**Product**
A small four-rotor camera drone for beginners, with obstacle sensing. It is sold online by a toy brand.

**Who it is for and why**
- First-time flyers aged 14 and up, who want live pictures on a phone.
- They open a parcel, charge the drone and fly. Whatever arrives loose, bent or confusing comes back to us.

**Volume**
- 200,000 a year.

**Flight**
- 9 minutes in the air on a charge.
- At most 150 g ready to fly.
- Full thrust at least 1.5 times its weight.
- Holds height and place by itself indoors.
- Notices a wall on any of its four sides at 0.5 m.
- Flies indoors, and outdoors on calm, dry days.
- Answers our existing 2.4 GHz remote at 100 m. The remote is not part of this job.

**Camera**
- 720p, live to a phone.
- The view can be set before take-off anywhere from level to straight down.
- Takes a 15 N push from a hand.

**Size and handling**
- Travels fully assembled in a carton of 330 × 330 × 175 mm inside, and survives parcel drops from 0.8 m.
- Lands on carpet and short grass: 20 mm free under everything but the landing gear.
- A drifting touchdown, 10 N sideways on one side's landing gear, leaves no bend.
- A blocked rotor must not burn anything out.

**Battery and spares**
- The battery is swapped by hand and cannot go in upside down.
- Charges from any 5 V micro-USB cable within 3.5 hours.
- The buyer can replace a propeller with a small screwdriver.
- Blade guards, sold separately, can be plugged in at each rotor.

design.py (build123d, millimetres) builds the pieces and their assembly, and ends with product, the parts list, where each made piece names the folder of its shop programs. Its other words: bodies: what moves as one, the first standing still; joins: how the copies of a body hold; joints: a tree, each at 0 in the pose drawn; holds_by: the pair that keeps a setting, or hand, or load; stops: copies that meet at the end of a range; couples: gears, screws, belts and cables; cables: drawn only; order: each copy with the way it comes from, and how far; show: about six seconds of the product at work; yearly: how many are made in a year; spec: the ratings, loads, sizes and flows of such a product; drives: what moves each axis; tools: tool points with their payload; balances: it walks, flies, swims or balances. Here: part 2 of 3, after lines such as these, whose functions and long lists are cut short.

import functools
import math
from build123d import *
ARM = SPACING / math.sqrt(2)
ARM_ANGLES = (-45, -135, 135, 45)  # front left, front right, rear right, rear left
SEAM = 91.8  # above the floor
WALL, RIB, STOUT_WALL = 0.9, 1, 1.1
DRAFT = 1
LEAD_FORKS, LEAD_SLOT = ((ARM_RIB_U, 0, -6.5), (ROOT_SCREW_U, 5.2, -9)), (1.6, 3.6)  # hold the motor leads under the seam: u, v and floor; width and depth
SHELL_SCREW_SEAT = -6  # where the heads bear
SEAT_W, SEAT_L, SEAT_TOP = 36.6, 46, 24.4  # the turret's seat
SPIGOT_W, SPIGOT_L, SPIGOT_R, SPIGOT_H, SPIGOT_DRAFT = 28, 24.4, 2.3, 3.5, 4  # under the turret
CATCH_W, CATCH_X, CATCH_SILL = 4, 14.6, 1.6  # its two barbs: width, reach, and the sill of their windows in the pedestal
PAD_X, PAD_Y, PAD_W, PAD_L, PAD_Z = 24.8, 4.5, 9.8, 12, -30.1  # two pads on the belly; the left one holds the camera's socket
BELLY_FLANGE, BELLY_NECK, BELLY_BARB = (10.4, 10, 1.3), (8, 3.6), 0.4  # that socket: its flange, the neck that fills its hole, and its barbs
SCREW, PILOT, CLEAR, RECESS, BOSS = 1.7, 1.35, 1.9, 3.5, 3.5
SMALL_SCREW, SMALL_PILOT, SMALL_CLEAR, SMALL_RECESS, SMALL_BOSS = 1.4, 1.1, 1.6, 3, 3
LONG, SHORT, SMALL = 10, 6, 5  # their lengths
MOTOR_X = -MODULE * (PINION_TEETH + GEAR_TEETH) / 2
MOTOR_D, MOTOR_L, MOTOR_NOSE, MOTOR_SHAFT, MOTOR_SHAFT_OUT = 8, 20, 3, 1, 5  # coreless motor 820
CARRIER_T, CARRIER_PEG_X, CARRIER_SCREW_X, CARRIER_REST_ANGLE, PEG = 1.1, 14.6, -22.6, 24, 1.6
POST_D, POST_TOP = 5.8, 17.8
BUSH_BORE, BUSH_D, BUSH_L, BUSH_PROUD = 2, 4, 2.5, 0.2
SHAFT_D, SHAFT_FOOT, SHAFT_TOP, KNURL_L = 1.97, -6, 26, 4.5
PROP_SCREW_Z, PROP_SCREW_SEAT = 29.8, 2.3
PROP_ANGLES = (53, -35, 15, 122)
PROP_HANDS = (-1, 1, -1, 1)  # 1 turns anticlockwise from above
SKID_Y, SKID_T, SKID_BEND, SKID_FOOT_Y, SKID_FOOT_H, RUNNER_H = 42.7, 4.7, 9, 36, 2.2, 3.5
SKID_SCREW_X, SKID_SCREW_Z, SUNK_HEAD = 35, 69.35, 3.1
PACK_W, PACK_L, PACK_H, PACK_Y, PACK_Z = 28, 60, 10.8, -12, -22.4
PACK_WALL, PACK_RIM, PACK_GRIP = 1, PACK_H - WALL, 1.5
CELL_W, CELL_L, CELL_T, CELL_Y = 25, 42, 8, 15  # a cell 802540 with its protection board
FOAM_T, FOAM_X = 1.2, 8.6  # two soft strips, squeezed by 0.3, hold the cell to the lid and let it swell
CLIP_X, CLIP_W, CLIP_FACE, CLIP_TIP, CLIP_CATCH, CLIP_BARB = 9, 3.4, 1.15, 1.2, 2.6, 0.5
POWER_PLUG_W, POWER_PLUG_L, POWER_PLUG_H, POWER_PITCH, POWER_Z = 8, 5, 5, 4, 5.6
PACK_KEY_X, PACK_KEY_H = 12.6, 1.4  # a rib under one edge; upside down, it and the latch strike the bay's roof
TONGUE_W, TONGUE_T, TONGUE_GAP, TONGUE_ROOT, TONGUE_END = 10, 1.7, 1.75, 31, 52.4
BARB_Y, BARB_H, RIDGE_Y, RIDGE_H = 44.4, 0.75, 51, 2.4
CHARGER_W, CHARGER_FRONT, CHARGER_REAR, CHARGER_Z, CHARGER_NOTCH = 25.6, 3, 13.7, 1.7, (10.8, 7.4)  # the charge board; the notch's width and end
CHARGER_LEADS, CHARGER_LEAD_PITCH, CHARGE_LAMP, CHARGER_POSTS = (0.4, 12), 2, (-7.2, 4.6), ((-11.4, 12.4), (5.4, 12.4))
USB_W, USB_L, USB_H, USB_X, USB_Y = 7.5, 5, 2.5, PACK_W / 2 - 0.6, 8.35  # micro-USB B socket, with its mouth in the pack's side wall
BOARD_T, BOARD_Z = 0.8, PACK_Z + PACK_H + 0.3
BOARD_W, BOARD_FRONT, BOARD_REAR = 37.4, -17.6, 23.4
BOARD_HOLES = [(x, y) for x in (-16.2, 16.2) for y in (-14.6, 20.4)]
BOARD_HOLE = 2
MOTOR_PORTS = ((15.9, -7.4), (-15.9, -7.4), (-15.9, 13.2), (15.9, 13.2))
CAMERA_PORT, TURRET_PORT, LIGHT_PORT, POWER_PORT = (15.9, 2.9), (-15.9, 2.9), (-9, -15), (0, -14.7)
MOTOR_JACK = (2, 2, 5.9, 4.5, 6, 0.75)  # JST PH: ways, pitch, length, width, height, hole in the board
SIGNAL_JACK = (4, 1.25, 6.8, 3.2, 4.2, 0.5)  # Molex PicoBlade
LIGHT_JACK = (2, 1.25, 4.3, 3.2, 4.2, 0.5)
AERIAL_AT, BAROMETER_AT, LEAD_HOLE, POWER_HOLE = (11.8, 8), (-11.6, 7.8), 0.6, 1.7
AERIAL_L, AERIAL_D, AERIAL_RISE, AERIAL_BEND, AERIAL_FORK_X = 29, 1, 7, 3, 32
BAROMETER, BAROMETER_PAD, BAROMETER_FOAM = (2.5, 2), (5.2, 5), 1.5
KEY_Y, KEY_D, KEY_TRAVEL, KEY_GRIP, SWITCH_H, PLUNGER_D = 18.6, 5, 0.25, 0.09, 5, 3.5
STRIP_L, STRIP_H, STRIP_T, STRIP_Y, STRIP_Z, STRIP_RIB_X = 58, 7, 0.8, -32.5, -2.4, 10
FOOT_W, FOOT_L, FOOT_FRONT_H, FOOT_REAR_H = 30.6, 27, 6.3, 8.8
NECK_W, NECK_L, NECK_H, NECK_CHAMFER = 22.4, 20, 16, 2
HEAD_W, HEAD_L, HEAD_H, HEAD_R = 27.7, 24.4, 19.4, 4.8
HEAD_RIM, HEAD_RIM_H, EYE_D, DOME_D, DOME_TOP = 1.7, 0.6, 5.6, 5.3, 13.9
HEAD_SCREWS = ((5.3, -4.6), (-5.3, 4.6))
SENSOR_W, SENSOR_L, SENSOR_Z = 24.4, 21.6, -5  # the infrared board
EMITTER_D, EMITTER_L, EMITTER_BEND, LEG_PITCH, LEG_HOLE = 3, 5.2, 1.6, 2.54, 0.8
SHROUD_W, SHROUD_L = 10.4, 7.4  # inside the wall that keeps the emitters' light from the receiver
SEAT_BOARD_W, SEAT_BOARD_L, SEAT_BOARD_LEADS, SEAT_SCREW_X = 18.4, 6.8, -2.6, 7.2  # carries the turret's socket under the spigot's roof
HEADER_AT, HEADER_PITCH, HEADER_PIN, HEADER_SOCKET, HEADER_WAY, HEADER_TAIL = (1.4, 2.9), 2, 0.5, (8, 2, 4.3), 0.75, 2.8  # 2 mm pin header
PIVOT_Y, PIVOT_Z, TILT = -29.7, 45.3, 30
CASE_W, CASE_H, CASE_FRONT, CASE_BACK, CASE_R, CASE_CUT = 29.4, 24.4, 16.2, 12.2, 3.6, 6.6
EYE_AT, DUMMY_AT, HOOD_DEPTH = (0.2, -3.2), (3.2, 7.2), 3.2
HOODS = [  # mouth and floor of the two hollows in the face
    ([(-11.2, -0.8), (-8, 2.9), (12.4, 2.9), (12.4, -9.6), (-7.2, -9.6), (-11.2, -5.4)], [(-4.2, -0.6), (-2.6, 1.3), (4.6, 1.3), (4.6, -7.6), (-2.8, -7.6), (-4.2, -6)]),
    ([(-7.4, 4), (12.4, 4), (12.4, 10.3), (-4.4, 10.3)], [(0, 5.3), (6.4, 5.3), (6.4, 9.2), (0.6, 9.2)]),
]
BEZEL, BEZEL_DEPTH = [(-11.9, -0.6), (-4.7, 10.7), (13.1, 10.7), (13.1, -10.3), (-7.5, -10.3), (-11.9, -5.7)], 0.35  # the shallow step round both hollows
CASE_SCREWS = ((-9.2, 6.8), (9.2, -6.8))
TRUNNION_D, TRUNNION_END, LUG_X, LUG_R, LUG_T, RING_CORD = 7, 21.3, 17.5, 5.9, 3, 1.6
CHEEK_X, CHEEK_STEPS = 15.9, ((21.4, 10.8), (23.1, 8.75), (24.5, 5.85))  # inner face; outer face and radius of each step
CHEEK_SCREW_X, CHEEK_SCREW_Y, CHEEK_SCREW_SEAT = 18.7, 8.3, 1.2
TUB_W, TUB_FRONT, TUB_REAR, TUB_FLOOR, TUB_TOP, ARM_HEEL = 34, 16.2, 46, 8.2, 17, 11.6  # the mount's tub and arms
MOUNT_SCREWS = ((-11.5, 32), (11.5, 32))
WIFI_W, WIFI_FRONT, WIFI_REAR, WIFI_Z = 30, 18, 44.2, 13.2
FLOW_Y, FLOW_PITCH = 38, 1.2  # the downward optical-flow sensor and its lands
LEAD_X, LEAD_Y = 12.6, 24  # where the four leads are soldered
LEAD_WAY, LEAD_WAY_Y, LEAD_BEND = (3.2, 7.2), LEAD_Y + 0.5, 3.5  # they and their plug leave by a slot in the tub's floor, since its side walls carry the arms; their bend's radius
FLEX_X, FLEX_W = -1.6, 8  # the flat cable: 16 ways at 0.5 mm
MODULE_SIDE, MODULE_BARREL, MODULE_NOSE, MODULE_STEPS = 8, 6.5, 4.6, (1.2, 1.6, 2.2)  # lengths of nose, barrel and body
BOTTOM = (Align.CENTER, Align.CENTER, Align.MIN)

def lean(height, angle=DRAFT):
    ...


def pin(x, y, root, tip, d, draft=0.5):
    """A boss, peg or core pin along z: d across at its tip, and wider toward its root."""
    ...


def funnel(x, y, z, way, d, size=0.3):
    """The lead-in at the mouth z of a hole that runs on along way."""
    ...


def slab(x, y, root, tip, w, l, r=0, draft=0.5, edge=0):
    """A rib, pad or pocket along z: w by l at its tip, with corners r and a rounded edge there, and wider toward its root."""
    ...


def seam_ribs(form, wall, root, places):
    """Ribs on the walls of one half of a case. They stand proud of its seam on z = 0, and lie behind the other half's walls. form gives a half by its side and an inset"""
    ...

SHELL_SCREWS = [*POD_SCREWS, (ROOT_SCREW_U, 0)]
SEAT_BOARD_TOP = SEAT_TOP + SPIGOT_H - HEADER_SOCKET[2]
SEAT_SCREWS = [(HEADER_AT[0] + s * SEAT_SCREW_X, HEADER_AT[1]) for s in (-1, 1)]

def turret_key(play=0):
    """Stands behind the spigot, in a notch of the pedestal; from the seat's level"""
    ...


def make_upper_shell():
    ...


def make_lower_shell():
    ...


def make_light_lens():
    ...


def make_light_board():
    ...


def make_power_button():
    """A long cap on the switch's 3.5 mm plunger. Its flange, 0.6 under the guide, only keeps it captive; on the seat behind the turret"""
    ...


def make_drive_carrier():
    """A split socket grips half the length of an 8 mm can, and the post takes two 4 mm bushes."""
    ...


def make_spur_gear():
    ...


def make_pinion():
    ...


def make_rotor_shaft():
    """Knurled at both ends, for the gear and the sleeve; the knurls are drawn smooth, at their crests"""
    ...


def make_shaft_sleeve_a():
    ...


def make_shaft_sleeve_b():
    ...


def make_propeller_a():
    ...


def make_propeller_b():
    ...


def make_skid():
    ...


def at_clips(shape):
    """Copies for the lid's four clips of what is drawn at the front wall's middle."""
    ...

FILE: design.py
def clip_windows(reach=1):
    return at_clips(slab(0, (CLIP_FACE + 0.2 - reach) / 2, CLIP_TIP - 0.1, CLIP_CATCH + 0.05, CLIP_W + 0.3, CLIP_FACE + 0.2 + reach, 0, 0))


def usb_notch(floor, play):
    """In the pack's side, from floor up through the rim."""
    return slab(PACK_W / 2, USB_Y, PACK_RIM + 1, floor, 2 * (PACK_WALL + 0.3), USB_W + 2 * play)


def latch():
    """A tongue under the floor, on a root that two fins stiffen. The wedge above it gives the mould's slide its draft."""
    under, wedge = -TONGUE_GAP - TONGUE_T, lean(PACK_L - TONGUE_ROOT, 0.55)
    with BuildPart() as tongue:
        with BuildSketch(Plane.YZ) as side:
            Polygon((TONGUE_ROOT - TONGUE_T, 0.1), (TONGUE_ROOT - TONGUE_T + 0.1, under), (TONGUE_END, under), (TONGUE_END, -TONGUE_GAP - lean(TONGUE_END - TONGUE_ROOT, 0.55)),
                    (TONGUE_ROOT, -TONGUE_GAP), (TONGUE_ROOT, -wedge), (PACK_L - 0.2, 0), (PACK_L - 0.2, 0.1), align=None)
            fillet([v for v in side.vertices() if abs(v.X - TONGUE_ROOT) < 0.01], 0.5)
        extrude(amount=TONGUE_W, both=True)
        add(slab(0, PACK_L / 2, WALL, under, TONGUE_W - 0.1, PACK_L), mode=Mode.INTERSECT)
        for s in (-1, 1):
            with BuildSketch(Plane.YZ.offset(s * (TONGUE_W / 2 - 1))):
                Polygon((TONGUE_ROOT - 12, 0.1), (TONGUE_ROOT - TONGUE_T + 0.1, under + 0.3), (TONGUE_ROOT - 1, 0.1), align=None)
            extrude(amount=STOUT_WALL / 2, both=True)
        with BuildSketch(Plane.YZ):  # its barb, and the ridge for a thumb
            Polygon((BARB_Y - 2.6, under), (BARB_Y - 0.4, under - BARB_H), (BARB_Y, under - BARB_H), (BARB_Y, under), align=None)
            Polygon(*[(RIDGE_Y + y, under - z) for y, z in ((-1.2, 0), (-0.8, RIDGE_H), (0.8, RIDGE_H), (1.2, 0))], align=None)
        extrude(amount=TONGUE_W / 2 - 1, both=True)
    return tongue.part


def make_battery_case():
    narrow = 2 * lean(PACK_RIM, 0.5)
    with BuildPart() as case:
        add(slab(0, PACK_L / 2, PACK_RIM, 0, PACK_W - narrow, PACK_L - narrow, 1.6))
        chamfer(case.edges().group_by(Axis.Z)[0], 0.4)
        add(slab(0, PACK_L / 2, PACK_RIM, PACK_WALL, PACK_W - narrow - 2 * PACK_WALL, PACK_L - narrow - 2 * PACK_WALL, 0.6), mode=Mode.SUBTRACT)
        add(slab(0, POWER_PLUG_L / 2 + 0.7, WALL - 0.1, POWER_Z - POWER_PLUG_H / 2, STOUT_WALL, POWER_PLUG_L - 0.6))  # carries the socket
        add([slab(s * (POWER_PLUG_W + STOUT_WALL + 0.3) / 2, PACK_WALL + 3.7, WALL - 0.1, POWER_Z + 1.5, STOUT_WALL, 5) for s in (-1, 1)])  # back its flange as the pack is pushed home
        add(slab(0, CELL_Y - 0.7, WALL - 0.1, PACK_RIM - 1.5, PACK_W - WALL, STOUT_WALL))  # a bulkhead from side to side takes the cell's forward shock
        add(slab(0, CELL_Y - 0.7, PACK_RIM, CHARGER_Z + 2.5, POWER_PLUG_W, 2, 0, 10), mode=Mode.SUBTRACT)  # passes the cell's leads
        add([slab(x, (CELL_Y + CELL_L + PACK_L) / 2 - 0.15, WALL - 0.1, PACK_RIM - 1.5, STOUT_WALL, PACK_L - CELL_Y - CELL_L - 0.7) for x in ways(2, 8)])  # its rear stops
        add([slab(x, (CHARGER_FRONT + CELL_Y) / 2, WALL - 0.1, CHARGER_Z, STOUT_WALL, CELL_Y - CHARGER_FRONT - 1) for x in (-11.4, 11.4)])  # carry the charge board
        add(slab(0, CHARGER_NOTCH[1] + 1.2, WALL - 0.1, CHARGER_Z, CHARGER_W - 3, STOUT_WALL))
        add([*clip_windows(), usb_notch(CHARGER_Z + BOARD_T - 0.1, 0.15)], mode=Mode.SUBTRACT)
        add(slab(0, 0, PACK_RIM + 1, POWER_Z - POWER_PLUG_H / 2, POWER_PLUG_W + 0.05, 2.6), mode=Mode.SUBTRACT)
        add([latch(), slab(PACK_KEY_X, PACK_L / 4, 0.1, -PACK_KEY_H, STOUT_WALL, PACK_L / 2 - 4, 0.4, 2)])
    return case.part


def make_battery_lid():
    board_top = CHARGER_Z + BOARD_T
    with BuildPart() as clip:
        with BuildSketch(Plane.YZ):
            Polygon((CLIP_FACE + 0.07, PACK_RIM + 0.1), (CLIP_FACE, CLIP_CATCH), (CLIP_FACE - CLIP_BARB, CLIP_CATCH), (CLIP_FACE - CLIP_BARB, CLIP_CATCH - 0.3), (CLIP_FACE + 0.1, CLIP_TIP),
                    (CLIP_FACE + RIB, CLIP_TIP), (CLIP_FACE + RIB + 0.1, PACK_RIM + 0.1), align=None)
        extrude(amount=CLIP_W, both=True)
        add(slab(0, 1, PACK_H, CLIP_TIP, CLIP_W, 6, 0, 0.7), mode=Mode.INTERSECT)
    with BuildPart() as lid:
        add(slab(0, PACK_L / 2, PACK_RIM, PACK_H, PACK_W - 0.1, PACK_L - 0.1, 1.6, 3))
        with BuildSketch(Plane.YZ):  # the nose's lead-in
            Polygon((-0.1, PACK_H - 0.5), (1.5, PACK_H), (-0.1, PACK_H), align=None)
        extrude(amount=PACK_W, both=True, mode=Mode.SUBTRACT)
        add(at_clips(slab(0, 0, PACK_RIM - 1, PACK_H + 1, CLIP_W + 0.6, 2 * CLIP_FACE + 0.14, 0, 0)), mode=Mode.SUBTRACT)  # lets the mould reach each barb
        add(at_clips(clip.part))
        add(slab(0, 1.6, PACK_RIM + 0.1, POWER_Z + POWER_PLUG_H / 2, POWER_PLUG_W - 0.2, 2.6))  # closes the notch over the socket
        add(slab(PACK_W / 2 - 0.7, USB_Y, PACK_RIM + 0.1, board_top + USB_H + 0.05, RIB, USB_W))  # and the one over the charging socket
        add([pin(x, y, PACK_RIM + 0.1, board_top + 0.05, 1.5) for x, y in CHARGER_POSTS])  # keep the charge board down
        add(pin(*CHARGE_LAMP, PACK_RIM - 1, PACK_H + 1, 1.5, 0), mode=Mode.SUBTRACT)
        add(slab(0, PACK_L - 1, PACK_H - 0.1, PACK_H + PACK_GRIP, 12, RIB, 0, 5))  # a finger draws the pack by this lip
    return lid.part


def make_charge_board():
    width, end = CHARGER_NOTCH
    with BuildPart() as board:
        with BuildSketch() as outline:
            with Locations((0, CHARGER_FRONT)):
                Rectangle(CHARGER_W, CHARGER_REAR - CHARGER_FRONT, align=(Align.CENTER, Align.MIN))
                Rectangle(width, 2 * (end - CHARGER_FRONT), mode=Mode.SUBTRACT)
            fillet(outline.vertices(), 0.6)
            with Locations(CHARGER_LEADS), GridLocations(CHARGER_LEAD_PITCH, 1, 3, 1):
                Circle(LEAD_HOLE / 2, mode=Mode.SUBTRACT)
        extrude(amount=BOARD_T)
    return board.part


def make_charge_socket():
    """Takes a micro-USB B plug, 6.85 x 1.8; its mouth lies on x = 0 and looks along +x."""
    with BuildPart() as socket:
        for inset, depth, mode in ((0, USB_L, Mode.ADD), (0.3, 3.5, Mode.SUBTRACT)):
            with BuildSketch(Plane.YZ) as section:
                with Locations((0, USB_H / 2)):
                    Rectangle(USB_W - 2 * inset, USB_H - 2 * inset)
                chamfer(section.vertices().group_by(Axis.Y)[0], 0.9 - inset / 2)
            extrude(amount=-depth, mode=mode)
        add(slab(-2.2, 0, 1.3, 1.9, 2.8, 5, 0, 0))
    return socket.part


def make_cell_pad():
    with BuildPart() as pad:
        with BuildSketch():
            RectangleRounded(4, CELL_L - 8, 1)
        extrude(amount=FOAM_T)
    return pad.part


def make_cell():
    with BuildPart() as cell:
        with Locations((0, CELL_L / 2, 0)):
            Box(CELL_W, CELL_L, CELL_T, align=BOTTOM)
        fillet(cell.edges().filter_by(Axis.Y), 2.4)
    return cell.part


def power_pins(d, start, end, z):
    return [Solid.make_cylinder(d / 2, end - start, Plane((s * POWER_PITCH / 2, start, z), z_dir=(0, 1, 0))) for s in (-1, 1)]


def make_battery_socket():
    with BuildPart() as socket:
        with Locations((0, POWER_PLUG_L / 2, 0)):
            Box(POWER_PLUG_W, POWER_PLUG_L, POWER_PLUG_H)
        with Locations((0, PACK_WALL + 0.62, 0)):
            Box(POWER_PLUG_W + 2, 1, POWER_PLUG_H)  # its flange lies between the case's wall and two ribs
        add(power_pins(1.48, 0, 4.2, 0), mode=Mode.SUBTRACT)
        add([Solid.make_cone(1.4, 0.7, 0.7, Plane((x, 0, 0), z_dir=(0, 1, 0))) for x in ways(2, POWER_PITCH)], mode=Mode.SUBTRACT)  # lead the pins in
    return socket.part


def make_battery_plug():
    """Hangs under the flight board, whose underside is z = 0."""
    z = PACK_Z + POWER_Z - BOARD_Z
    with BuildPart() as plug:
        add(slab(0, 0, 0, z - POWER_PLUG_H / 2, POWER_PLUG_W, POWER_PLUG_L, 0, 0))
        add(power_pins(1.5, 0, POWER_PLUG_L / 2 + 4, z))
        add([pin(s * POWER_PITCH / 2, 0, 0, 1.6, 1.5, 0) for s in (-1, 1)])
    return plug.part


# ---------------------------------------------------------------- Flight board, with its sockets, plugs and switch

def ways(count, pitch):
    return [(k - (count - 1) / 2) * pitch for k in range(count)]


PORTS = [*((at, MOTOR_JACK, 90) for at in MOTOR_PORTS), (CAMERA_PORT, SIGNAL_JACK, 90), (TURRET_PORT, SIGNAL_JACK, 90), (LIGHT_PORT, LIGHT_JACK, 0)]


def make_flight_board():
    with BuildPart() as board:
        with BuildSketch():
            with Locations((0, (BOARD_FRONT + BOARD_REAR) / 2)):
                RectangleRounded(BOARD_W, BOARD_REAR - BOARD_FRONT, 2)
            with Locations(*BOARD_HOLES):
                Circle(SMALL_CLEAR / 2, mode=Mode.SUBTRACT)
            for at, (count, pitch, *_, hole), angle in PORTS:
                with Locations(Location(at, angle)), GridLocations(pitch, 1, count, 1):
                    Circle(hole / 2, mode=Mode.SUBTRACT)
            with Locations(POWER_PORT), GridLocations(POWER_PITCH, 1, 2, 1):
                Circle(POWER_HOLE / 2, mode=Mode.SUBTRACT)
            with Locations(AERIAL_AT):
                Circle(LEG_HOLE / 2, mode=Mode.SUBTRACT)
        extrude(amount=BOARD_T)
    return board.part


def jack(count, pitch, length, width, height, hole):
    """A shrouded header with a keyway, standing on z = 0."""
    with BuildPart() as socket:
        Box(length, width, height, align=BOTTOM)
        with Locations((0, 0, 1)):
            Box(length - 1, width - 1, height, align=BOTTOM, mode=Mode.SUBTRACT)
        with Locations((0, width / 2, 2)):
            Box(1.2, 1.2, height, align=BOTTOM, mode=Mode.SUBTRACT)
        add([pin(x, 0, 0, -2, hole - 0.15, 0) for x in ways(count, pitch)])
    return socket.part


def plug(count, pitch, length, width, height, hole):
    """The keyed crimp housing for that header, in its place."""
    with BuildPart() as housing:
        with Locations((0, 0, 1)):
            Box(length - 0.98, width - 0.98, height - 1, align=BOTTOM)
        with Locations((0, 0, height)):
            Box(length - 0.2, width - 0.6, 1, align=BOTTOM)
        with Locations((0, width / 2 - 0.4, 2.2)):
            Box(1, 0.7, height - 2.2, align=BOTTOM)
    return housing.part


def make_motor_socket():
    return jack(*MOTOR_JACK)


def make_motor_plug():
    return plug(*MOTOR_JACK)


def make_signal_socket():
    return jack(*SIGNAL_JACK)


def make_signal_plug():
    return plug(*SIGNAL_JACK)


def make_light_socket():
    return jack(*LIGHT_JACK)


def make_light_plug():
    return plug(*LIGHT_JACK)


def make_belly_socket():
    """A crimp housing for the signal plug. It snaps into the belly behind its finished lead: the flange takes the push, and two lances the pull."""
    _, _, length, width, height, _ = SIGNAL_JACK
    across, along, thick = BELLY_FLANGE
    face, neck = height - thick, BELLY_NECK[0] / 2
    with BuildPart() as socket:
        add([slab(0, 0, -3, height, length + 0.2, width + 0.2, 0, 0), slab(0, 0, face - 0.6, face, *BELLY_NECK, 0, 0), slab(0, 0, face, height, along, across, 1, 0)])
        for s in (-1, 1):
            with BuildSketch(Plane.XZ):
                tip = face - WALL - 0.05
                Polygon(*[(s * x, z) for x, z in ((length / 2, -3), (neck - 0.1, -3), (neck + 0.05 + BELLY_BARB, tip), (neck + 0.05, tip), (length / 2 + 0.1, -2.4), (length / 2, -2.4))], align=None)
            extrude(amount=1, both=True)
        add([slab(0, 0, 1, height + 1, length - 1, width - 1, 0, 0), slab(0, width / 2 - 0.4, 2, height + 1, 1.2, 0.8, 0, 0)], mode=Mode.SUBTRACT)
    return socket.part


def make_aerial():
    """A quarter wave at 2.4 GHz. Its stripped foot is soldered through the board, and it bends outward into a fork of the lower shell."""
    straight, foot = AERIAL_RISE - AERIAL_BEND, 1
    with BuildPart() as aerial:
        with BuildLine(Plane.XZ) as path:
            Line((0, foot), (0, straight))
            RadiusArc((0, straight), (AERIAL_BEND, AERIAL_RISE), AERIAL_BEND)
            Line((AERIAL_BEND, AERIAL_RISE), (AERIAL_L - straight - (math.pi / 2 - 1) * AERIAL_BEND, AERIAL_RISE))
        with BuildSketch(Plane.XY.offset(foot)):
            Circle(AERIAL_D / 2)
        sweep(path=path.wire())
        add(pin(0, 0, -BOARD_T, foot, 0.6, 0))
    return aerial.part


def make_barometer_collar():
    with BuildPart() as collar:
        with BuildSketch():
            RectangleRounded(*BAROMETER_PAD, 1)
            RectangleRounded(*BAROMETER, 0.5, mode=Mode.SUBTRACT)
        extrude(amount=BAROMETER_FOAM)
    return collar.part


def make_barometer_foam():
    """Open-cell foam on a collar round the sensor keeps the rotors' gusts and the light from it."""
    with BuildPart() as foam:
        with BuildSketch():
            RectangleRounded(*BAROMETER_PAD, 1)
        extrude(amount=BAROMETER_FOAM)
    return foam.part


def make_switch_body():
    with BuildPart() as body:
        Box(6, 6, 3.5, align=BOTTOM)
        with GridLocations(7.4, 4.5, 2, 2):
            Box(1.6, 0.7, 0.3, align=BOTTOM)
        add(pin(0, 0, 4, 2.7 - KEY_TRAVEL, 3.6, 0), mode=Mode.SUBTRACT)
    return body.part


def make_switch_plunger():
    with BuildPart() as plunger:
        add(pin(0, 0, 2.7, SWITCH_H, PLUNGER_D, 0))
        chamfer(plunger.edges().group_by(Axis.Z)[-1], 0.15)
    return plunger.part


# ---------------------------------------------------------------- Turret

HEAD_Z = SEAT_TOP + NECK_H + HEAD_H / 2
EMITTERS = [(0, HEAD_W / 2), (90, HEAD_L / 2), (180, HEAD_W / 2), (270, HEAD_L / 2)]  # the way each looks, and its tip's reach
HEADER_PINS = [(HEADER_AT[0] + x, HEADER_AT[1]) for x in ways(4, HEADER_PITCH)]


def pedestal_form(inset):
    with BuildPart() as form:
        with BuildSketch():
            RectangleRounded(FOOT_W - 2 * inset, FOOT_L - 2 * inset, 3.6 - inset)
        extrude(amount=FOOT_REAR_H + 1, taper=SPIGOT_DRAFT)
        split(bisect_by=Plane((0, 0, (FOOT_FRONT_H + FOOT_REAR_H) / 2 - inset), z_dir=(0, FOOT_FRONT_H - FOOT_REAR_H, FOOT_L)), keep=Keep.BOTTOM)
        fillet(form.faces().sort_by(Axis.Z)[-1].edges(), 1.2 - inset)
    with BuildPart() as neck:
        with BuildSketch(Plane.XY.offset(4)):
            RectangleRounded(NECK_W - 2 * inset, NECK_L - 2 * inset, 3.6 - inset)
        extrude(amount=NECK_H - 4 - inset, taper=4.5)
        chamfer(neck.edges().group_by(Axis.Z)[-1], NECK_CHAMFER - 0.6 * inset - 0.3)
    return form.part + neck.part


def header_slot(root, tip):
    return slab(*HEADER_AT, root, tip, HEADER_SOCKET[0] - 0.4, 1.4, 0, 0)


def catch_windows(reach=1):
    """Where the seat's barbs snap in"""
    return [slab(s * (FOOT_W / 2 + reach / 2 - 1), 0, CATCH_SILL, SPIGOT_H - 0.2, reach + 2, CATCH_W + 0.6, 0, 0) for s in (-1, 1)]


def make_turret_pedestal():
    with BuildPart() as pedestal:
        add(pedestal_form(0))
        add(pedestal_form(WALL + 0.05), mode=Mode.SUBTRACT)
        add([*catch_windows(), turret_key(0.2)], mode=Mode.SUBTRACT)
        add([header_slot(NECK_H - 2, NECK_H + 1), *(pin(x, y, NECK_H - 1.2, NECK_H + 1, SMALL_CLEAR, 0) for x, y in HEAD_SCREWS)], mode=Mode.SUBTRACT)
    return pedestal.part


def head_outline(inset):
    """The head as seen from the front; it narrows from its seam, up and down."""
    half, high = HEAD_W / 2 - inset, HEAD_H / 2 - inset
    with BuildSketch(Plane.XZ) as outline:
        Polygon(*[(s * (half - lean(z)), s * z) for s in (1, -1) for z in (-high, 0, high)], align=None)
        fillet([v for v in outline.vertices() if abs(v.Y) > 1], HEAD_R - inset)
    return outline.sketch


def head_form(side, inset):
    with BuildPart() as form:
        extrude(head_outline(inset), amount=HEAD_L, both=True)
        add(slab(0, 0, 0, side * HEAD_H / 2, 2 * HEAD_W, HEAD_L - 2 * (inset + lean(HEAD_H / 2)), 0, DRAFT), mode=Mode.INTERSECT)
    return form.part


def eyes(d, start, end):
    """Rounds on the four emitters' axes, from start to end beyond the head's faces."""
    return [Solid.make_cylinder(d / 2, end - start, Plane((reach + start, 0, 0), z_dir=(1, 0, 0))).rotate(Axis.Z, angle) for angle, reach in EMITTERS]


def head_half(side):
    with BuildPart() as rims:  # the raised rim round the front and rear faces
        extrude(head_outline(0.4), amount=HEAD_L, both=True)
        extrude(head_outline(HEAD_RIM), amount=HEAD_L, both=True, mode=Mode.SUBTRACT)
        add(eyes(EYE_D, -0.5, 0.4)[1::2])
        add(slab(0, 0, 0, side * HEAD_H / 2, 2 * HEAD_W, HEAD_L + 2 * (HEAD_RIM_H - lean(HEAD_H / 2)), 0, DRAFT), mode=Mode.INTERSECT)
    with BuildPart() as half:
        add([head_form(side, 0), rims.part])
        add([head_form(side, STOUT_WALL), *eyes(EMITTER_D + 0.1, -2, 1), *eyes(EYE_D - 1.8, -0.02, 1)[1::2]], mode=Mode.SUBTRACT)
    return half.part


def make_head_top():
    """A black shroud reaches from the roof down to the board, and shuts the receiver off from the emitters"""
    board_top, roof = SENSOR_Z + BOARD_T, HEAD_H / 2 - STOUT_WALL
    narrow = 2 * lean(roof - board_top, 0.5)
    with BuildPart() as top:
        add([head_half(1), slab(0, 0, roof + 0.1, board_top + 0.05, SHROUD_W + 2 * STOUT_WALL, SHROUD_L + 2 * STOUT_WALL, 2)])
        add(slab(0, 0, board_top, roof, SHROUD_W - narrow, SHROUD_L - narrow, 0.9), mode=Mode.SUBTRACT)
        add([pin(x, y, HEAD_H / 2 - 0.5, board_top, BOSS - 0.2) for x, y in HEAD_SCREWS])
        add(seam_ribs(head_form, STOUT_WALL, HEAD_H / 2, [(s * x, s * y) for s in (-1, 1) for x, y in ((HEAD_W / 2 - 0.9, 6), (-6, HEAD_L / 2 - 0.9))]))
        add([pin(x, y, board_top - 1, board_top + 6, SMALL_PILOT, 0) for x, y in HEAD_SCREWS], mode=Mode.SUBTRACT)
        add([funnel(x, y, board_top, 1, SMALL_PILOT) for x, y in HEAD_SCREWS], mode=Mode.SUBTRACT)
        add(pin(0, 0, HEAD_H / 2 - 2, HEAD_H, DOME_D + 0.2, 0), mode=Mode.SUBTRACT)
    return top.part


def make_head_bottom():
    with BuildPart() as bottom:
        add(head_half(-1))
        add([pin(x, y, 0.5 - HEAD_H / 2, SENSOR_Z, SMALL_CLEAR + 2 * STOUT_WALL) for x, y in HEAD_SCREWS])
        add([header_slot(-HEAD_H, SENSOR_Z - 2), *(pin(x, y, 0, -HEAD_H, SMALL_CLEAR, 0) for x, y in HEAD_SCREWS)], mode=Mode.SUBTRACT)
    return bottom.part


def make_infrared_board():
    with BuildPart() as board:
        with BuildSketch():
            RectangleRounded(SENSOR_W, SENSOR_L, 1)
            with Locations(*HEAD_SCREWS):
                Circle(BOARD_HOLE / 2, mode=Mode.SUBTRACT)
            with Locations(*HEADER_PINS, *[(x, 0) for x in ways(3, LEG_PITCH)]):
                Circle(LEG_HOLE / 2, mode=Mode.SUBTRACT)
            for angle, reach in EMITTERS:
                with Locations(Rot(0, 0, angle) * Pos(reach - EMITTER_L - EMITTER_BEND, 0)), GridLocations(1, LEG_PITCH, 1, 2):
                    Circle(LEG_HOLE / 2, mode=Mode.SUBTRACT)
        extrude(amount=BOARD_T)
    return board.part


def make_emitter():
    """A 3 mm lamp with its tip at the origin, looking along +x, and its legs bent down."""
    with BuildPart() as emitter:
        with Locations(Pos(-EMITTER_L, 0, 0) * Rot(0, 90, 0)):
            Cylinder(EMITTER_D / 2, EMITTER_L, align=BOTTOM)
            fillet(emitter.edges().sort_by(Axis.X)[-1], EMITTER_D / 2 - 0.1)
            Cylinder(EMITTER_D / 2 + 0.4, 1, align=BOTTOM)
        for y in ways(2, LEG_PITCH):
            add([slab(-EMITTER_L - EMITTER_BEND / 2, y, -0.25, 0.25, EMITTER_BEND + 0.5, 0.5, 0, 0), pin(-EMITTER_L - EMITTER_BEND, y, 0, SENSOR_Z - 0.8, 0.5, 0)])
    return emitter.part

def make_receiver():
    foot = HEAD_H / 2 - STOUT_WALL - 1.1
    with BuildPart() as receiver:
        add(pin(0, 0, foot, DOME_TOP, DOME_D, 0))
        fillet(receiver.edges().group_by(Axis.Z)[-1], DOME_D / 2 - 0.1)
        add(pin(0, 0, foot, foot + 1, DOME_D + 0.8, 0))
        add([pin(x, 0, foot, SENSOR_Z - 0.8, 0.5, 0) for x in ways(3, LEG_PITCH)])
    return receiver.part


def make_turret_header():
    """From the infrared board down into the socket on the seat"""
    with BuildPart() as header:
        add(slab(*HEADER_AT, SENSOR_Z, SENSOR_Z - 1.5, 7.8, 2, 0, 0))
        add([pin(x, y, SENSOR_Z + 1.8, SEAT_TOP + SPIGOT_H - HEAD_Z - 3, HEADER_PIN, 0) for x, y in HEADER_PINS])
    return header.part


def make_seat_board():
    """Joins the turret's socket to its lead; drawn about the socket"""
    with BuildPart() as board:
        with BuildSketch():
            with Locations((0, SEAT_BOARD_LEADS / 3)):
                RectangleRounded(SEAT_BOARD_W, SEAT_BOARD_L, 1)
            with GridLocations(2 * SEAT_SCREW_X, 1, 2, 1):
                Circle(SMALL_CLEAR / 2, mode=Mode.SUBTRACT)
            for y, hole in ((0, LEG_HOLE), (SEAT_BOARD_LEADS, LEAD_HOLE)):
                with Locations((0, y)), GridLocations(HEADER_PITCH, 1, 4, 1):
                    Circle(hole / 2, mode=Mode.SUBTRACT)
        extrude(amount=BOARD_T)
    return board.part


def make_turret_socket():
    length, width, high = HEADER_SOCKET
    with BuildPart() as strip:
        Box(length, width, high, align=BOTTOM)
        with BuildSketch(Plane.XY.offset(high)), GridLocations(HEADER_PITCH, 1, 4, 1):
            Rectangle(HEADER_WAY, HEADER_PIN - 0.02)
        extrude(amount=-4, mode=Mode.SUBTRACT)
        with BuildSketch(Plane.XY.offset(high)), GridLocations(HEADER_PITCH, 1, 4, 1):
            Rectangle(1.6 * HEADER_WAY, 1.6 * HEADER_WAY)
        extrude(amount=-0.4, taper=45, mode=Mode.SUBTRACT)  # leads the pin in
        with GridLocations(HEADER_PITCH, 1, 4, 1):
            Box(0.5, 0.25, HEADER_TAIL, align=(Align.CENTER, Align.CENTER, Align.MAX))
    return strip.part


# ---------------------------------------------------------------- Camera

def case_form(end, inset):
    """One half of the case, from its seam on z = 0 to its front or back."""
    half, high, cut = CASE_W / 2 - inset, CASE_H / 2 - inset, CASE_CUT - 0.6 * inset
    with BuildPart() as form:
        with BuildSketch() as outline:
            Polygon((half, high), (-half, high), (-half, cut - high), (cut - half, -high), (half, -high), align=None)
            fillet([v for v in outline.vertices() if v.X > 0 or v.Y > 0], CASE_R - inset)
            fillet([v for v in outline.vertices() if v.X < 0 and v.Y < 0], CASE_R - 0.5 - inset)
        if end > 0:
            extrude(amount=end - inset, taper=DRAFT)
            fillet(form.edges().group_by(Axis.Z)[-1], 1.1 - inset)
        else:
            extrude(amount=-end - inset, taper=DRAFT)
            fillet(form.edges().group_by(Axis.Z)[-1], 2.8 - inset)
            mirror(about=Plane.XY, mode=Mode.REPLACE)
    return form.part


def hoods(grown):
    """The hollows in the face, or with grown, the plastic behind them."""
    solids = []
    for mouth, floor in HOODS:
        with BuildPart() as hood:
            for points, z, corner in ((mouth, CASE_FRONT + 0.01 - grown * 0.7, 1.6), (floor, CASE_FRONT - HOOD_DEPTH - grown, 0.8)):
                with BuildSketch(Plane.XY.offset(z)) as ring:
                    Polygon(*points, align=None)
                    fillet(ring.vertices(), corner)
                    if grown:
                        offset(amount=grown * 0.7)
            loft(ruled=True)
        solids.append(hood.part)
    return solids


def trunnions(side):
    """Half of each trunnion belongs to each half of the case; the front halves run on to the lugs that meet the stops"""
    end = TRUNNION_END if side > 0 else LUG_X
    with BuildPart() as lug:
        add(slab((LUG_X + TRUNNION_END) / 2 + 1, LUG_R / 2 + 0.5, 0, LUG_T, TRUNNION_END - LUG_X + 2, LUG_R + 1, 0, DRAFT))
        add(Solid.make_cylinder(LUG_R, 30, Plane.YZ), mode=Mode.INTERSECT)
    with BuildPart() as pins:
        with BuildSketch(Plane.YZ.offset(CASE_W / 2 - 0.6)):
            Circle(TRUNNION_D / 2)
        extrude(amount=10)
        if side > 0:
            add(lug.part)
        add(slab(0, 0, 0, side * TRUNNION_D, 2 * end, CASE_H, 0, DRAFT), mode=Mode.INTERSECT)
        mirror(about=Plane.YZ)
    return pins.part


MODULE_SEAT = CASE_FRONT - HOOD_DEPTH - WALL


def make_camera_front():
    floor, body_end = CASE_FRONT - HOOD_DEPTH, MODULE_SEAT - sum(MODULE_STEPS[1:])
    with BuildPart() as fittings:
        add([*hoods(WALL), *(pin(x, y, CASE_FRONT, 0, SMALL_BOSS) for x, y in CASE_SCREWS), pin(*EYE_AT, floor, MODULE_SEAT - 1.4, MODULE_BARREL + 2)])
        for s in (-1, 1):  # two ribs take the module's square body between them, and keep its horizon level
            add(slab(EYE_AT[0], EYE_AT[1] + s * (MODULE_SIDE / 2 + 0.04 + RIB / 2), CASE_FRONT, body_end, MODULE_SIDE, RIB, edge=0.3))
        add(case_form(CASE_FRONT, WALL / 2), mode=Mode.INTERSECT)
    with BuildPart() as front:
        add(case_form(CASE_FRONT, 0))
        add(case_form(CASE_FRONT, WALL), mode=Mode.SUBTRACT)
        add([fittings.part, trunnions(1)])
        add(hoods(0), mode=Mode.SUBTRACT)
        with BuildSketch(Plane.XY.offset(CASE_FRONT)) as bezel:
            Polygon(*BEZEL[::-1], align=None)
            fillet(bezel.vertices(), 2)
        extrude(amount=-BEZEL_DEPTH, mode=Mode.SUBTRACT)
        add([pin(*EYE_AT, floor - 0.1, floor + 0.9, 7.6, 8), pin(*DUMMY_AT, floor - 0.1, floor + 0.8, 3.2, 8)])  # bezels of the lens and of its dummy
        add([pin(*EYE_AT, floor + 1, floor + 0.1, 5.6, 15), pin(*DUMMY_AT, floor + 1, floor + 0.3, 1.3, 15)], mode=Mode.SUBTRACT)
        add([pin(*EYE_AT, floor + 1, 5, MODULE_NOSE + 0.2, 0), pin(*EYE_AT, 5, MODULE_SEAT, MODULE_BARREL + 0.1, 0)], mode=Mode.SUBTRACT)
        add([cutter for x, y in CASE_SCREWS for cutter in (pin(x, y, -1, 5, SMALL_PILOT, 0), funnel(x, y, 0, 1, SMALL_PILOT))], mode=Mode.SUBTRACT)
    return front.part


def back_openings():
    """Two screw wells and the slot for the flat cable"""
    return [*(pin(x, y, -CASE_BACK - 1, -1.2, SMALL_RECESS) for x, y in CASE_SCREWS), slab(FLEX_X, 0, -CASE_BACK - 1, -CASE_BACK + 2, FLEX_W + 1.5, 2, 0, 0)]


def make_camera_back():
    ribs = [(s * x, s * y) for s in (-1, 1) for x, y in ((CASE_W / 2 - 0.8, -5), (4, CASE_H / 2 - 0.8))]
    with BuildPart() as back:
        add(case_form(-CASE_BACK, 0))
        add(case_form(-CASE_BACK, STOUT_WALL), mode=Mode.SUBTRACT)
        add(seam_ribs(lambda side, inset: case_form(side * CASE_BACK, inset), WALL, -CASE_BACK, ribs))
        add([trunnions(-1), *(pin(x, y, -CASE_BACK + 0.6, 0, SMALL_RECESS + 2 * RIB) for x, y in CASE_SCREWS)])
        add([*back_openings(), *(pin(x, y, 1, -2, SMALL_CLEAR, 0) for x, y in CASE_SCREWS)], mode=Mode.SUBTRACT)
    return back.part


def make_camera_module():
    """Looks along +z; its barrel's shoulder lies on z = 0."""
    nose, barrel, body = MODULE_STEPS
    with BuildPart() as module:
        add([pin(0, 0, 0, nose, MODULE_NOSE, 0), pin(0, 0, -barrel, 0, MODULE_BARREL, 0), slab(0, 0, -barrel, -barrel - body, MODULE_SIDE, MODULE_SIDE, 0, 0)])
        add(pin(0, 0, nose + 0.1, nose - 0.4, 1.6, 50), mode=Mode.SUBTRACT)
    return module.part


def make_flow_sensor():
    """Looks along +z from its base on z = 0, which has three castellated lands at each of two edges."""
    nose, barrel, body = MODULE_STEPS
    with BuildPart() as sensor:
        add([slab(0, 0, 0, BOARD_T, MODULE_SIDE, MODULE_SIDE, 0, 0), slab(0, 0, BOARD_T, body, MODULE_BARREL, MODULE_BARREL, 0, 0), pin(0, 0, body, body + barrel + nose, MODULE_NOSE, 0)])
        add([pin(x, y, 0, BOARD_T, 0.5, 0) for x in ways(3, FLOW_PITCH) for y in ways(2, MODULE_SIDE)], mode=Mode.SUBTRACT)
        add(pin(0, 0, body + barrel + nose + 0.1, body + barrel + nose - 0.4, 1.6, 50), mode=Mode.SUBTRACT)
    return sensor.part


def cheek_form(side, inset):
    """Half a stepped drum on the +x side, above or below the tilt axis; its flat faces lean for draft."""
    inner = CHEEK_X + inset
    profile = [(inner, 0), (inner + lean(CHEEK_STEPS[0][1]), CHEEK_STEPS[0][1] - inset)]
    for (x, r), (_, next_r) in zip(CHEEK_STEPS, [*CHEEK_STEPS[1:], (0, inset)]):
        profile += [(x - inset - lean(r - next_r), r - inset), (x - inset, next_r - inset)]
    with BuildPart() as form:
        with BuildSketch():
            Polygon(*profile, align=None)
        revolve(axis=Axis.X, revolution_arc=180 * side)
    return form.part


def trunnion_bore():
    return Solid.make_cylinder(TRUNNION_D / 2 + 0.15, 3, Plane.YZ.offset(CHEEK_X - 1))


def cheek(side):
    """Hollow, with half the trunnion's bearing and solid ends for the screw and the peg."""
    with BuildPart() as ends:
        add([slab(CHEEK_SCREW_X, s * (CHEEK_SCREW_Y + 1), side * 12, 0, 8, 6.2 if s < 0 < side else 4.8) for s in (-1, 1)])
        add(cheek_form(side, WALL / 2), mode=Mode.INTERSECT)
    with BuildPart() as half:
        add(cheek_form(side, 0))
        add(cheek_form(side, STOUT_WALL), mode=Mode.SUBTRACT)
        add(ends.part)
        add(trunnion_bore(), mode=Mode.SUBTRACT)
    return half.part


def make_cheek_cover():
    with BuildPart() as ledges:  # the stop for straight down
        add([slab(LUG_X + 1.1, s * 5.3, -11, -LUG_T, RIB, 5.4) for s in (-1, 1)])
        add(cheek_form(-1, WALL / 2), mode=Mode.INTERSECT)
    with BuildPart() as cover:
        add([cheek(-1), ledges.part])
        for s in (-1, 1):
            add([pin(CHEEK_SCREW_X, s * CHEEK_SCREW_Y, 1, -4.5, SMALL_PILOT, 0), pin(CHEEK_SCREW_X, s * CHEEK_SCREW_Y, 1, -0.9, PEG + 0.1, 3)], mode=Mode.SUBTRACT)  # the screw at one end, the mount's peg at the other
    return cover.part


def cheek_well(grown=0):
    return pin(CHEEK_SCREW_X, -CHEEK_SCREW_Y, 12, CHEEK_SCREW_SEAT - grown, SMALL_RECESS + 2 * grown)


def arm_cores(grown=0):
    """Two pins from below take the bulk out of the corners where the arms meet the tub"""
    return [pin(s * TUB_W / 2, TUB_FRONT + 2.4, TUB_FLOOR - 1, WIFI_Z - 1.1 + grown, 1.8 + 2 * grown) for s in (-1, 1)]


def make_camera_mount():
    radius, middle, length = CHEEK_STEPS[0][1], (TUB_FRONT + TUB_REAR) / 2, TUB_REAR - TUB_FRONT
    with BuildPart() as arm:
        with BuildSketch(Plane.YZ):
            Polygon((0, 0), (ARM_HEEL, 0), (TUB_FRONT - 1, TUB_FLOOR), (TUB_FRONT + 4.5, TUB_FLOOR), (TUB_FRONT + 4.4, 15), (11, 15), (0, radius - 0.3), align=None)
        extrude(amount=30)
        with BuildSketch(Plane.XZ):
            Polygon((CHEEK_X + 0.45, -1), (CHEEK_X + 4.7, -1), (CHEEK_X + 3.4, 16), (CHEEK_X + 0.7, 16), align=None)
        extrude(amount=30, both=True, mode=Mode.INTERSECT)
        add(Solid.make_cylinder(radius - 0.7, 30, Plane.YZ), mode=Mode.SUBTRACT)
    with BuildPart() as stop:  # the stop for level
        add(slab(CHEEK_X + 4, 0.7, 11, TRUNNION_D / 2 + 0.4, 8, 1.4))
        add(cheek_form(1, WALL / 2), mode=Mode.INTERSECT)
    with BuildPart() as mount:
        add([cheek(1), arm.part, stop.part, pin(CHEEK_SCREW_X, CHEEK_SCREW_Y, 0.1, -0.8, PEG - 0.1, 3)])
        add([cheek_well(), pin(CHEEK_SCREW_X, -CHEEK_SCREW_Y, 3, -1, SMALL_CLEAR, 0)], mode=Mode.SUBTRACT)
        mirror(about=Plane.YZ)
        add(slab(0, middle, TUB_FLOOR, TUB_TOP, TUB_W, length, 1.5))
        add(slab(0, middle, TUB_TOP + 1, TUB_FLOOR + RIB, TUB_W - 2 * RIB - 0.1, length - 2 * RIB - 0.1, 0.5), mode=Mode.SUBTRACT)
        add([*(pin(x, y, TUB_FLOOR + 0.1, WIFI_Z, RECESS + 2 * RIB) for x, y in MOUNT_SCREWS)])
        add([slab(s * (TUB_W / 2 - 1.6), TUB_FRONT + 2.5, TUB_FLOOR + 0.1, WIFI_Z, 2.6, 3.8) for s in (-1, 1)])  # root the arms, and carry the board's front corners
        for x, y in MOUNT_SCREWS:
            add([pin(x, y, TUB_FLOOR - 1, WIFI_Z - 1, RECESS), pin(x, y, WIFI_Z + 1, WIFI_Z - 2, CLEAR, 0)], mode=Mode.SUBTRACT)
        add([pin(0, FLOW_Y, TUB_TOP, 0, MODULE_NOSE + 0.8, 0), *arm_cores()], mode=Mode.SUBTRACT)
        add([slab(FLEX_X, TUB_FRONT, TUB_TOP + 1, WIFI_Z + 1.2, FLEX_W + 1.5, 3), slab(LEAD_X, LEAD_WAY_Y, WIFI_Z, TUB_FLOOR - 1, *LEAD_WAY, 0.5)], mode=Mode.SUBTRACT)  # for the cables
        add([slab(0, TUB_REAR, TUB_TOP + 1, WIFI_Z, 20, 3), *(slab(x, LEAD_Y, TUB_TOP, 0, 2, 9, 0.9) for x in ways(5, 3.8))], mode=Mode.SUBTRACT)  # vents
    return mount.part


def make_wifi_board():
    with BuildPart() as board:
        with BuildSketch():
            with Locations((0, (WIFI_FRONT + WIFI_REAR) / 2)):
                RectangleRounded(WIFI_W, WIFI_REAR - WIFI_FRONT, 1)
            with Locations(*MOUNT_SCREWS):
                Circle(BOARD_HOLE / 2, mode=Mode.SUBTRACT)
            with Locations((LEAD_X, LEAD_Y)), GridLocations(1, SIGNAL_JACK[1], 1, SIGNAL_JACK[0]):
                Circle(LEAD_HOLE / 2, mode=Mode.SUBTRACT)
        extrude(amount=BOARD_T)
    return board.part


# ---------------------------------------------------------------- Standard parts

def make_motor_can():
    """Its front face lies on z = 0, and the shaft points to +z."""
    with BuildPart() as can:
        with Locations((0, 0, -MOTOR_L / 2)):
            Cylinder(MOTOR_D / 2, MOTOR_L)
        fillet(can.edges().group_by(Axis.Z)[-1], 0.4)  # drawn can: rounded at the front, rolled over the plastic cap at the rear
        with Locations((0, 0, 0.2)):
            Cylinder(MOTOR_NOSE / 2, 0.6)
        with Locations((0, 0, -MOTOR_L)):
            Cylinder(MOTOR_D / 2 - 0.5, 0.8, mode=Mode.SUBTRACT)  # the rear cap lies 0.4 inside the rim
        with PolarLocations(MOTOR_D * 0.3, 3, 90):
            Hole(0.35, 0.6)  # vent dimples
        with Locations((0, 0, 0.5)):
            Hole(MOTOR_SHAFT / 2 + 0.03, MOTOR_L - 1.5)
    return can.part


def make_motor_shaft():
    with BuildPart() as shaft:
        with Locations((0, 0, MOTOR_SHAFT_OUT)):
            Cylinder(MOTOR_SHAFT / 2, MOTOR_SHAFT_OUT + MOTOR_L - 3, align=(Align.CENTER, Align.CENTER, Align.MAX))
        chamfer(shaft.edges().group_by(Axis.Z)[-1], 0.1)
    return shaft.part


def make_bush():
    with BuildPart() as bush:
        Cylinder(BUSH_D / 2, BUSH_L, align=BOTTOM)
        Hole(BUSH_BORE / 2)
        chamfer(bush.edges().filter_by(GeomType.CIRCLE), 0.15)
    return bush.part


def make_friction_ring():
    with BuildPart() as ring:
        Torus((TRUNNION_D + RING_CORD) / 2, RING_CORD / 2)
    return ring.part


def tapping_screw(d, length):
    head, high = 1.9 * d, 0.83 * d
    with BuildPart() as screw:
        with BuildSketch(Plane.XZ):
            Polygon((0, -length), (0.15, -length), (d / 2, 0.8 * d - length), (d / 2, 0), (head / 2, 0), (head / 2, 0.58 * high), (0.34 * head, high), (0, high), align=None)
        revolve(axis=Axis.Z)
        with Locations((0, 0, high)):
            Box(0.55 * head, 0.22 * d, high, mode=Mode.SUBTRACT)
            Box(0.22 * d, 0.55 * head, high, mode=Mode.SUBTRACT)
    return screw.part


def make_sunk_screw():
    with BuildPart() as screw:
        with BuildSketch(Plane.XZ):
            Polygon((0, -SHORT), (0.15, -SHORT), (SCREW / 2, 0.8 * SCREW - SHORT), (SCREW / 2, (SCREW - SUNK_HEAD) / 2), (SUNK_HEAD / 2, 0), (0, 0), align=None)
        revolve(axis=Axis.Z)
        Box(0.5 * SUNK_HEAD, 0.22 * SCREW, 1.2, mode=Mode.SUBTRACT)
        Box(0.22 * SCREW, 0.5 * SUNK_HEAD, 1.2, mode=Mode.SUBTRACT)
    return screw.part


def make_long_screw():
    return tapping_screw(SMALL_SCREW, LONG)


def make_short_screw():
    return tapping_screw(SCREW, SHORT)


def make_small_screw():
    return tapping_screw(SMALL_SCREW, SMALL)


# ---------------------------------------------------------------- Where the pieces stand

BODY = Pos(0, 0, SEAM)
UPWARD = Rot(180, 0, 0)  # a screw that is driven from below
ARMS = [BODY * Rot(0, 0, angle) for angle in ARM_ANGLES]
DRIVES = [arm * Pos(ARM, 0) for arm in ARMS]
MOTORS = [drive * Pos(MOTOR_X, 0) for drive in DRIVES]
PROPS = [drive * Rot(0, 0, stop - angle) for drive, stop, angle in zip(DRIVES, PROP_ANGLES, ARM_ANGLES)]
SIDES = [Rot(0, 0, 0), Rot(0, 0, 180)]
BOARD = BODY * Pos(0, 0, BOARD_Z)
JACKS = [BOARD * Pos(*at, BOARD_T) * Rot(0, 0, angle) for at, _, angle in PORTS]
BELLY_JACK = BODY * Pos(PAD_X, PAD_Y, PAD_Z - BELLY_FLANGE[2] + SIGNAL_JACK[4]) * Rot(0, 0, 90) * UPWARD
SWITCH = BOARD * Pos(0, KEY_Y, BOARD_T)
STRIP = BODY * Pos(0, STRIP_Y, STRIP_Z + STRIP_H / 2) * Rot(90, 0, 0)
PACK = BODY * Pos(0, PACK_Y, PACK_Z)
HEAD = BODY * Pos(0, 0, HEAD_Z)
HEAD_JACK = BODY * Pos(*HEADER_AT, SEAT_BOARD_TOP)
MOUNT = Pos(0, PIVOT_Y, PIVOT_Z)
CAMERA = MOUNT * Rot(90 + TILT, 0, 0)

if __name__ == "__main__":
    carrier, bush, can, motor_shaft, pinion = make_drive_carrier(), make_bush(), make_motor_can(), make_motor_shaft(), make_pinion()
    gear, shaft, propeller_a, propeller_b = make_spur_gear(), make_rotor_shaft(), make_propeller_a(), make_propeller_b()
    sleeve_a, sleeve_b = make_shaft_sleeve_a(), make_shaft_sleeve_b()
    skid, cover, ring, emitter, pad = make_skid(), make_cheek_cover(), make_friction_ring(), make_emitter(), make_cell_pad()
    motor_socket, motor_plug, signal_socket, signal_plug = make_motor_socket(), make_motor_plug(), make_signal_socket(), make_signal_plug()
    long_screw, short_screw, small_screw, sunk_screw = make_long_screw(), make_short_screw(), make_small_screw(), make_sunk_screw()
    assembly = Compound(children=[
        BODY * make_lower_shell(),  # Lower shell-1
        BODY * make_upper_shell(),  # Upper shell-1
        BODY * make_light_lens(),  # Light lens-1
        STRIP * make_light_board(),  # Light board-1
        *[arm * Pos(u, v, SHELL_SCREW_SEAT) * UPWARD * long_screw for arm in ARMS for u, v in SHELL_SCREWS],  # Shell screw
        *[side * skid for side in SIDES],  # Skid
        *[side * Pos(SKID_SCREW_X, s * SKID_Y, SKID_SCREW_Z) * UPWARD * sunk_screw for side in SIDES for s in (-1, 1)],  # Skid screw
        *[drive * carrier for drive in DRIVES],  # Drive carrier
        *[drive * Pos(0, 0, z) * bush for drive in DRIVES for z in (-CARRIER_T - BUSH_PROUD, POST_TOP + BUSH_PROUD - BUSH_L)],  # Bush
        *[drive * Pos(CARRIER_SCREW_X, 0) * small_screw for drive in DRIVES],  # Carrier screw
        *[motor * UPWARD * can for motor, hand in zip(MOTORS, PROP_HANDS) if hand < 0],  # Motor can
        *[motor * UPWARD * motor_shaft for motor, hand in zip(MOTORS, PROP_HANDS) if hand < 0],  # Motor shaft
        *[motor * UPWARD * can for motor, hand in zip(MOTORS, PROP_HANDS) if hand > 0],  # Reverse motor can
        *[motor * UPWARD * motor_shaft for motor, hand in zip(MOTORS, PROP_HANDS) if hand > 0],  # Reverse motor shaft
        *[motor * Pos(0, 0, -MOTOR_SHAFT_OUT) * pinion for motor in MOTORS],  # Pinion
        *[drive * gear for drive in DRIVES],  # Spur gear
        *[drive * Pos(0, 0, SHAFT_FOOT) * shaft for drive in DRIVES],  # Rotor shaft
        *[prop * sleeve_a for prop, hand in zip(PROPS, PROP_HANDS) if hand < 0],  # Shaft sleeve A
        *[prop * sleeve_b for prop, hand in zip(PROPS, PROP_HANDS) if hand > 0],  # Shaft sleeve B
        *[prop * propeller_a for prop, hand in zip(PROPS, PROP_HANDS) if hand < 0],  # Propeller A
        *[prop * propeller_b for prop, hand in zip(PROPS, PROP_HANDS) if hand > 0],  # Propeller B
        *[prop * Pos(0, PROP_SCREW_SEAT, PROP_SCREW_Z) * Rot(-90, 0, 0) * small_screw for prop in PROPS],  # Propeller screw
        BOARD * make_flight_board(),  # Flight board-1
        *[BOARD * Pos(x, y, BOARD_T) * small_screw for x, y in BOARD_HOLES],  # Board screw
        *[place * motor_socket for place in JACKS[:4]],  # Motor socket
        *[place * motor_plug for place in JACKS[:4]],  # Motor plug
        *[place * signal_socket for place in JACKS[4:6]],  # Signal socket
        BELLY_JACK * make_belly_socket(),  # Belly socket-1
        *[place * signal_plug for place in (*JACKS[4:6], BELLY_JACK)],  # Signal plug
        JACKS[6] * make_light_socket(),  # Light socket-1
        JACKS[6] * make_light_plug(),  # Light plug-1
        BOARD * Pos(*AERIAL_AT, BOARD_T) * make_aerial(),  # Aerial-1
        BOARD * Pos(*BAROMETER_AT, BOARD_T) * make_barometer_collar(),  # Barometer collar-1
        BOARD * Pos(*BAROMETER_AT, BOARD_T + BAROMETER_FOAM) * make_barometer_foam(),  # Barometer foam-1
        SWITCH * make_switch_body(),  # Switch body-1
        SWITCH * make_switch_plunger(),  # Switch plunger-1
        BODY * Pos(0, KEY_Y) * make_power_button(),  # Power button-1
        BOARD * Pos(*POWER_PORT) * make_battery_plug(),  # Battery plug-1
        PACK * make_battery_case(),  # Battery case-1
        PACK * make_battery_lid(),  # Battery lid-1
        *[PACK * Pos(x, CELL_Y + CELL_L / 2, PACK_WALL) * pad for x in (-FOAM_X, FOAM_X)],  # Cell pad
        PACK * Pos(0, CELL_Y, PACK_RIM - CELL_T) * make_cell(),  # Cell-1
        PACK * Pos(0, 0, POWER_Z) * make_battery_socket(),  # Battery socket-1
        PACK * Pos(0, 0, CHARGER_Z) * make_charge_board(),  # Charge board-1
        PACK * Pos(USB_X, USB_Y, CHARGER_Z + BOARD_T) * make_charge_socket(),  # Charge socket-1
        HEAD_JACK * Pos(0, 0, -BOARD_T) * make_seat_board(),  # Seat board-1
        *[BODY * Pos(x, y, SEAT_BOARD_TOP - BOARD_T) * UPWARD * small_screw for x, y in SEAT_SCREWS],  # Seat screw
        HEAD_JACK * make_turret_socket(),  # Turret socket-1
        BODY * Pos(0, 0, SEAT_TOP) * make_turret_pedestal(),  # Turret pedestal-1
        HEAD * make_head_bottom(),  # Head bottom-1
        HEAD * make_head_top(),  # Head top-1
        HEAD * Pos(0, 0, SENSOR_Z) * make_infrared_board(),  # Infrared board-1
        *[HEAD * Rot(0, 0, angle) * Pos(reach, 0) * emitter for angle, reach in EMITTERS],  # Infrared emitter
        HEAD * make_receiver(),  # Infrared receiver-1
        HEAD * make_turret_header(),  # Turret header-1
        *[HEAD * Pos(x, y, -HEAD_H / 2 - WALL - 0.05) * UPWARD * long_screw for x, y in HEAD_SCREWS],  # Turret screw
        MOUNT * make_camera_mount(),  # Camera mount-1
        *[MOUNT * side * cover for side in SIDES],  # Cheek cover
        *[MOUNT * Pos(s * CHEEK_SCREW_X, -CHEEK_SCREW_Y, CHEEK_SCREW_SEAT) * small_screw for s in (1, -1)],  # Cheek screw
        MOUNT * Pos(0, 0, WIFI_Z) * make_wifi_board(),  # WiFi board-1
        *[MOUNT * Pos(x, y, WIFI_Z - 1) * UPWARD * short_screw for x, y in MOUNT_SCREWS],  # Mount screw
        CAMERA * make_camera_front(),  # Camera front-1
        CAMERA * make_camera_back(),  # Camera back-1
        *[CAMERA * Pos(x, y, -1.2) * UPWARD * small_screw for x, y in CASE_SCREWS],  # Camera screw
        CAMERA * Pos(*EYE_AT, MODULE_SEAT) * make_camera_module(),  # Camera module-1
        MOUNT * Pos(0, FLOW_Y, WIFI_Z) * UPWARD * make_flow_sensor(),  # Flow sensor-1
        *[MOUNT * side * Pos((CASE_W / 2 + CHEEK_X) / 2, 0) * Rot(0, 90, 0) * ring for side in SIDES],  # Friction ring
    ])


# ---------------------------------------------------------------- Wiring

def spot(place, *point):
    return (place * Pos(*point)).position


def heading(place, *way):
    return spot(place, *way) - place.position


def through(place, point, way, body="frame"):
    return [body, list(spot(place, *point)), list(heading(place, *way).normalized())]


def wire(d, colour, *points):
    return {"d": d, "finish": f"{colour} plastic", "through": list(points)}


UP, DOWN, INWARD = (0, 0, 1), (0, 0, -1), (-1, 0, 0)
LEAD_COLOURS = ("white", "yellow", "black", "red")


def into_plug(place, kind, k):
    return through(place, (ways(*kind[:2])[k], 0, kind[4] + 1), DOWN)


def motor_leads():
    """Over the motor's end, down through the split in its socket, through both forks and into the board. The plus lead of a reverse motor leaves from its other brush."""
    for arm, motor, place, hand in zip(ARMS, MOTORS, JACKS, PROP_HANDS):
        for k, colour in enumerate(("red", "blue") if hand < 0 else ("white", "black")):
            v = hand * (0.5 - k)
            forks = [through(arm, (u, across + v * LEAD_SLOT[0] / 2, floor + 0.8), INWARD) for u, across, floor in LEAD_FORKS]
            yield wire(0.8, colour, through(motor, (0, v, MOTOR_L - 0.4), UP), through(motor, (-2.45, v, MOTOR_L + 1.9), INWARD), through(motor, (-4.9, v, MOTOR_L - 0.4), DOWN),
                       through(motor, (-4.9, v, 8), DOWN), through(motor, (-9, v, 2.8), (-1, 0, -0.7)), *forks, through(arm, (28, LEAD_FORKS[1][1] + v, -2), (-1, 0, 0.5)), into_plug(place, MOTOR_JACK, k))
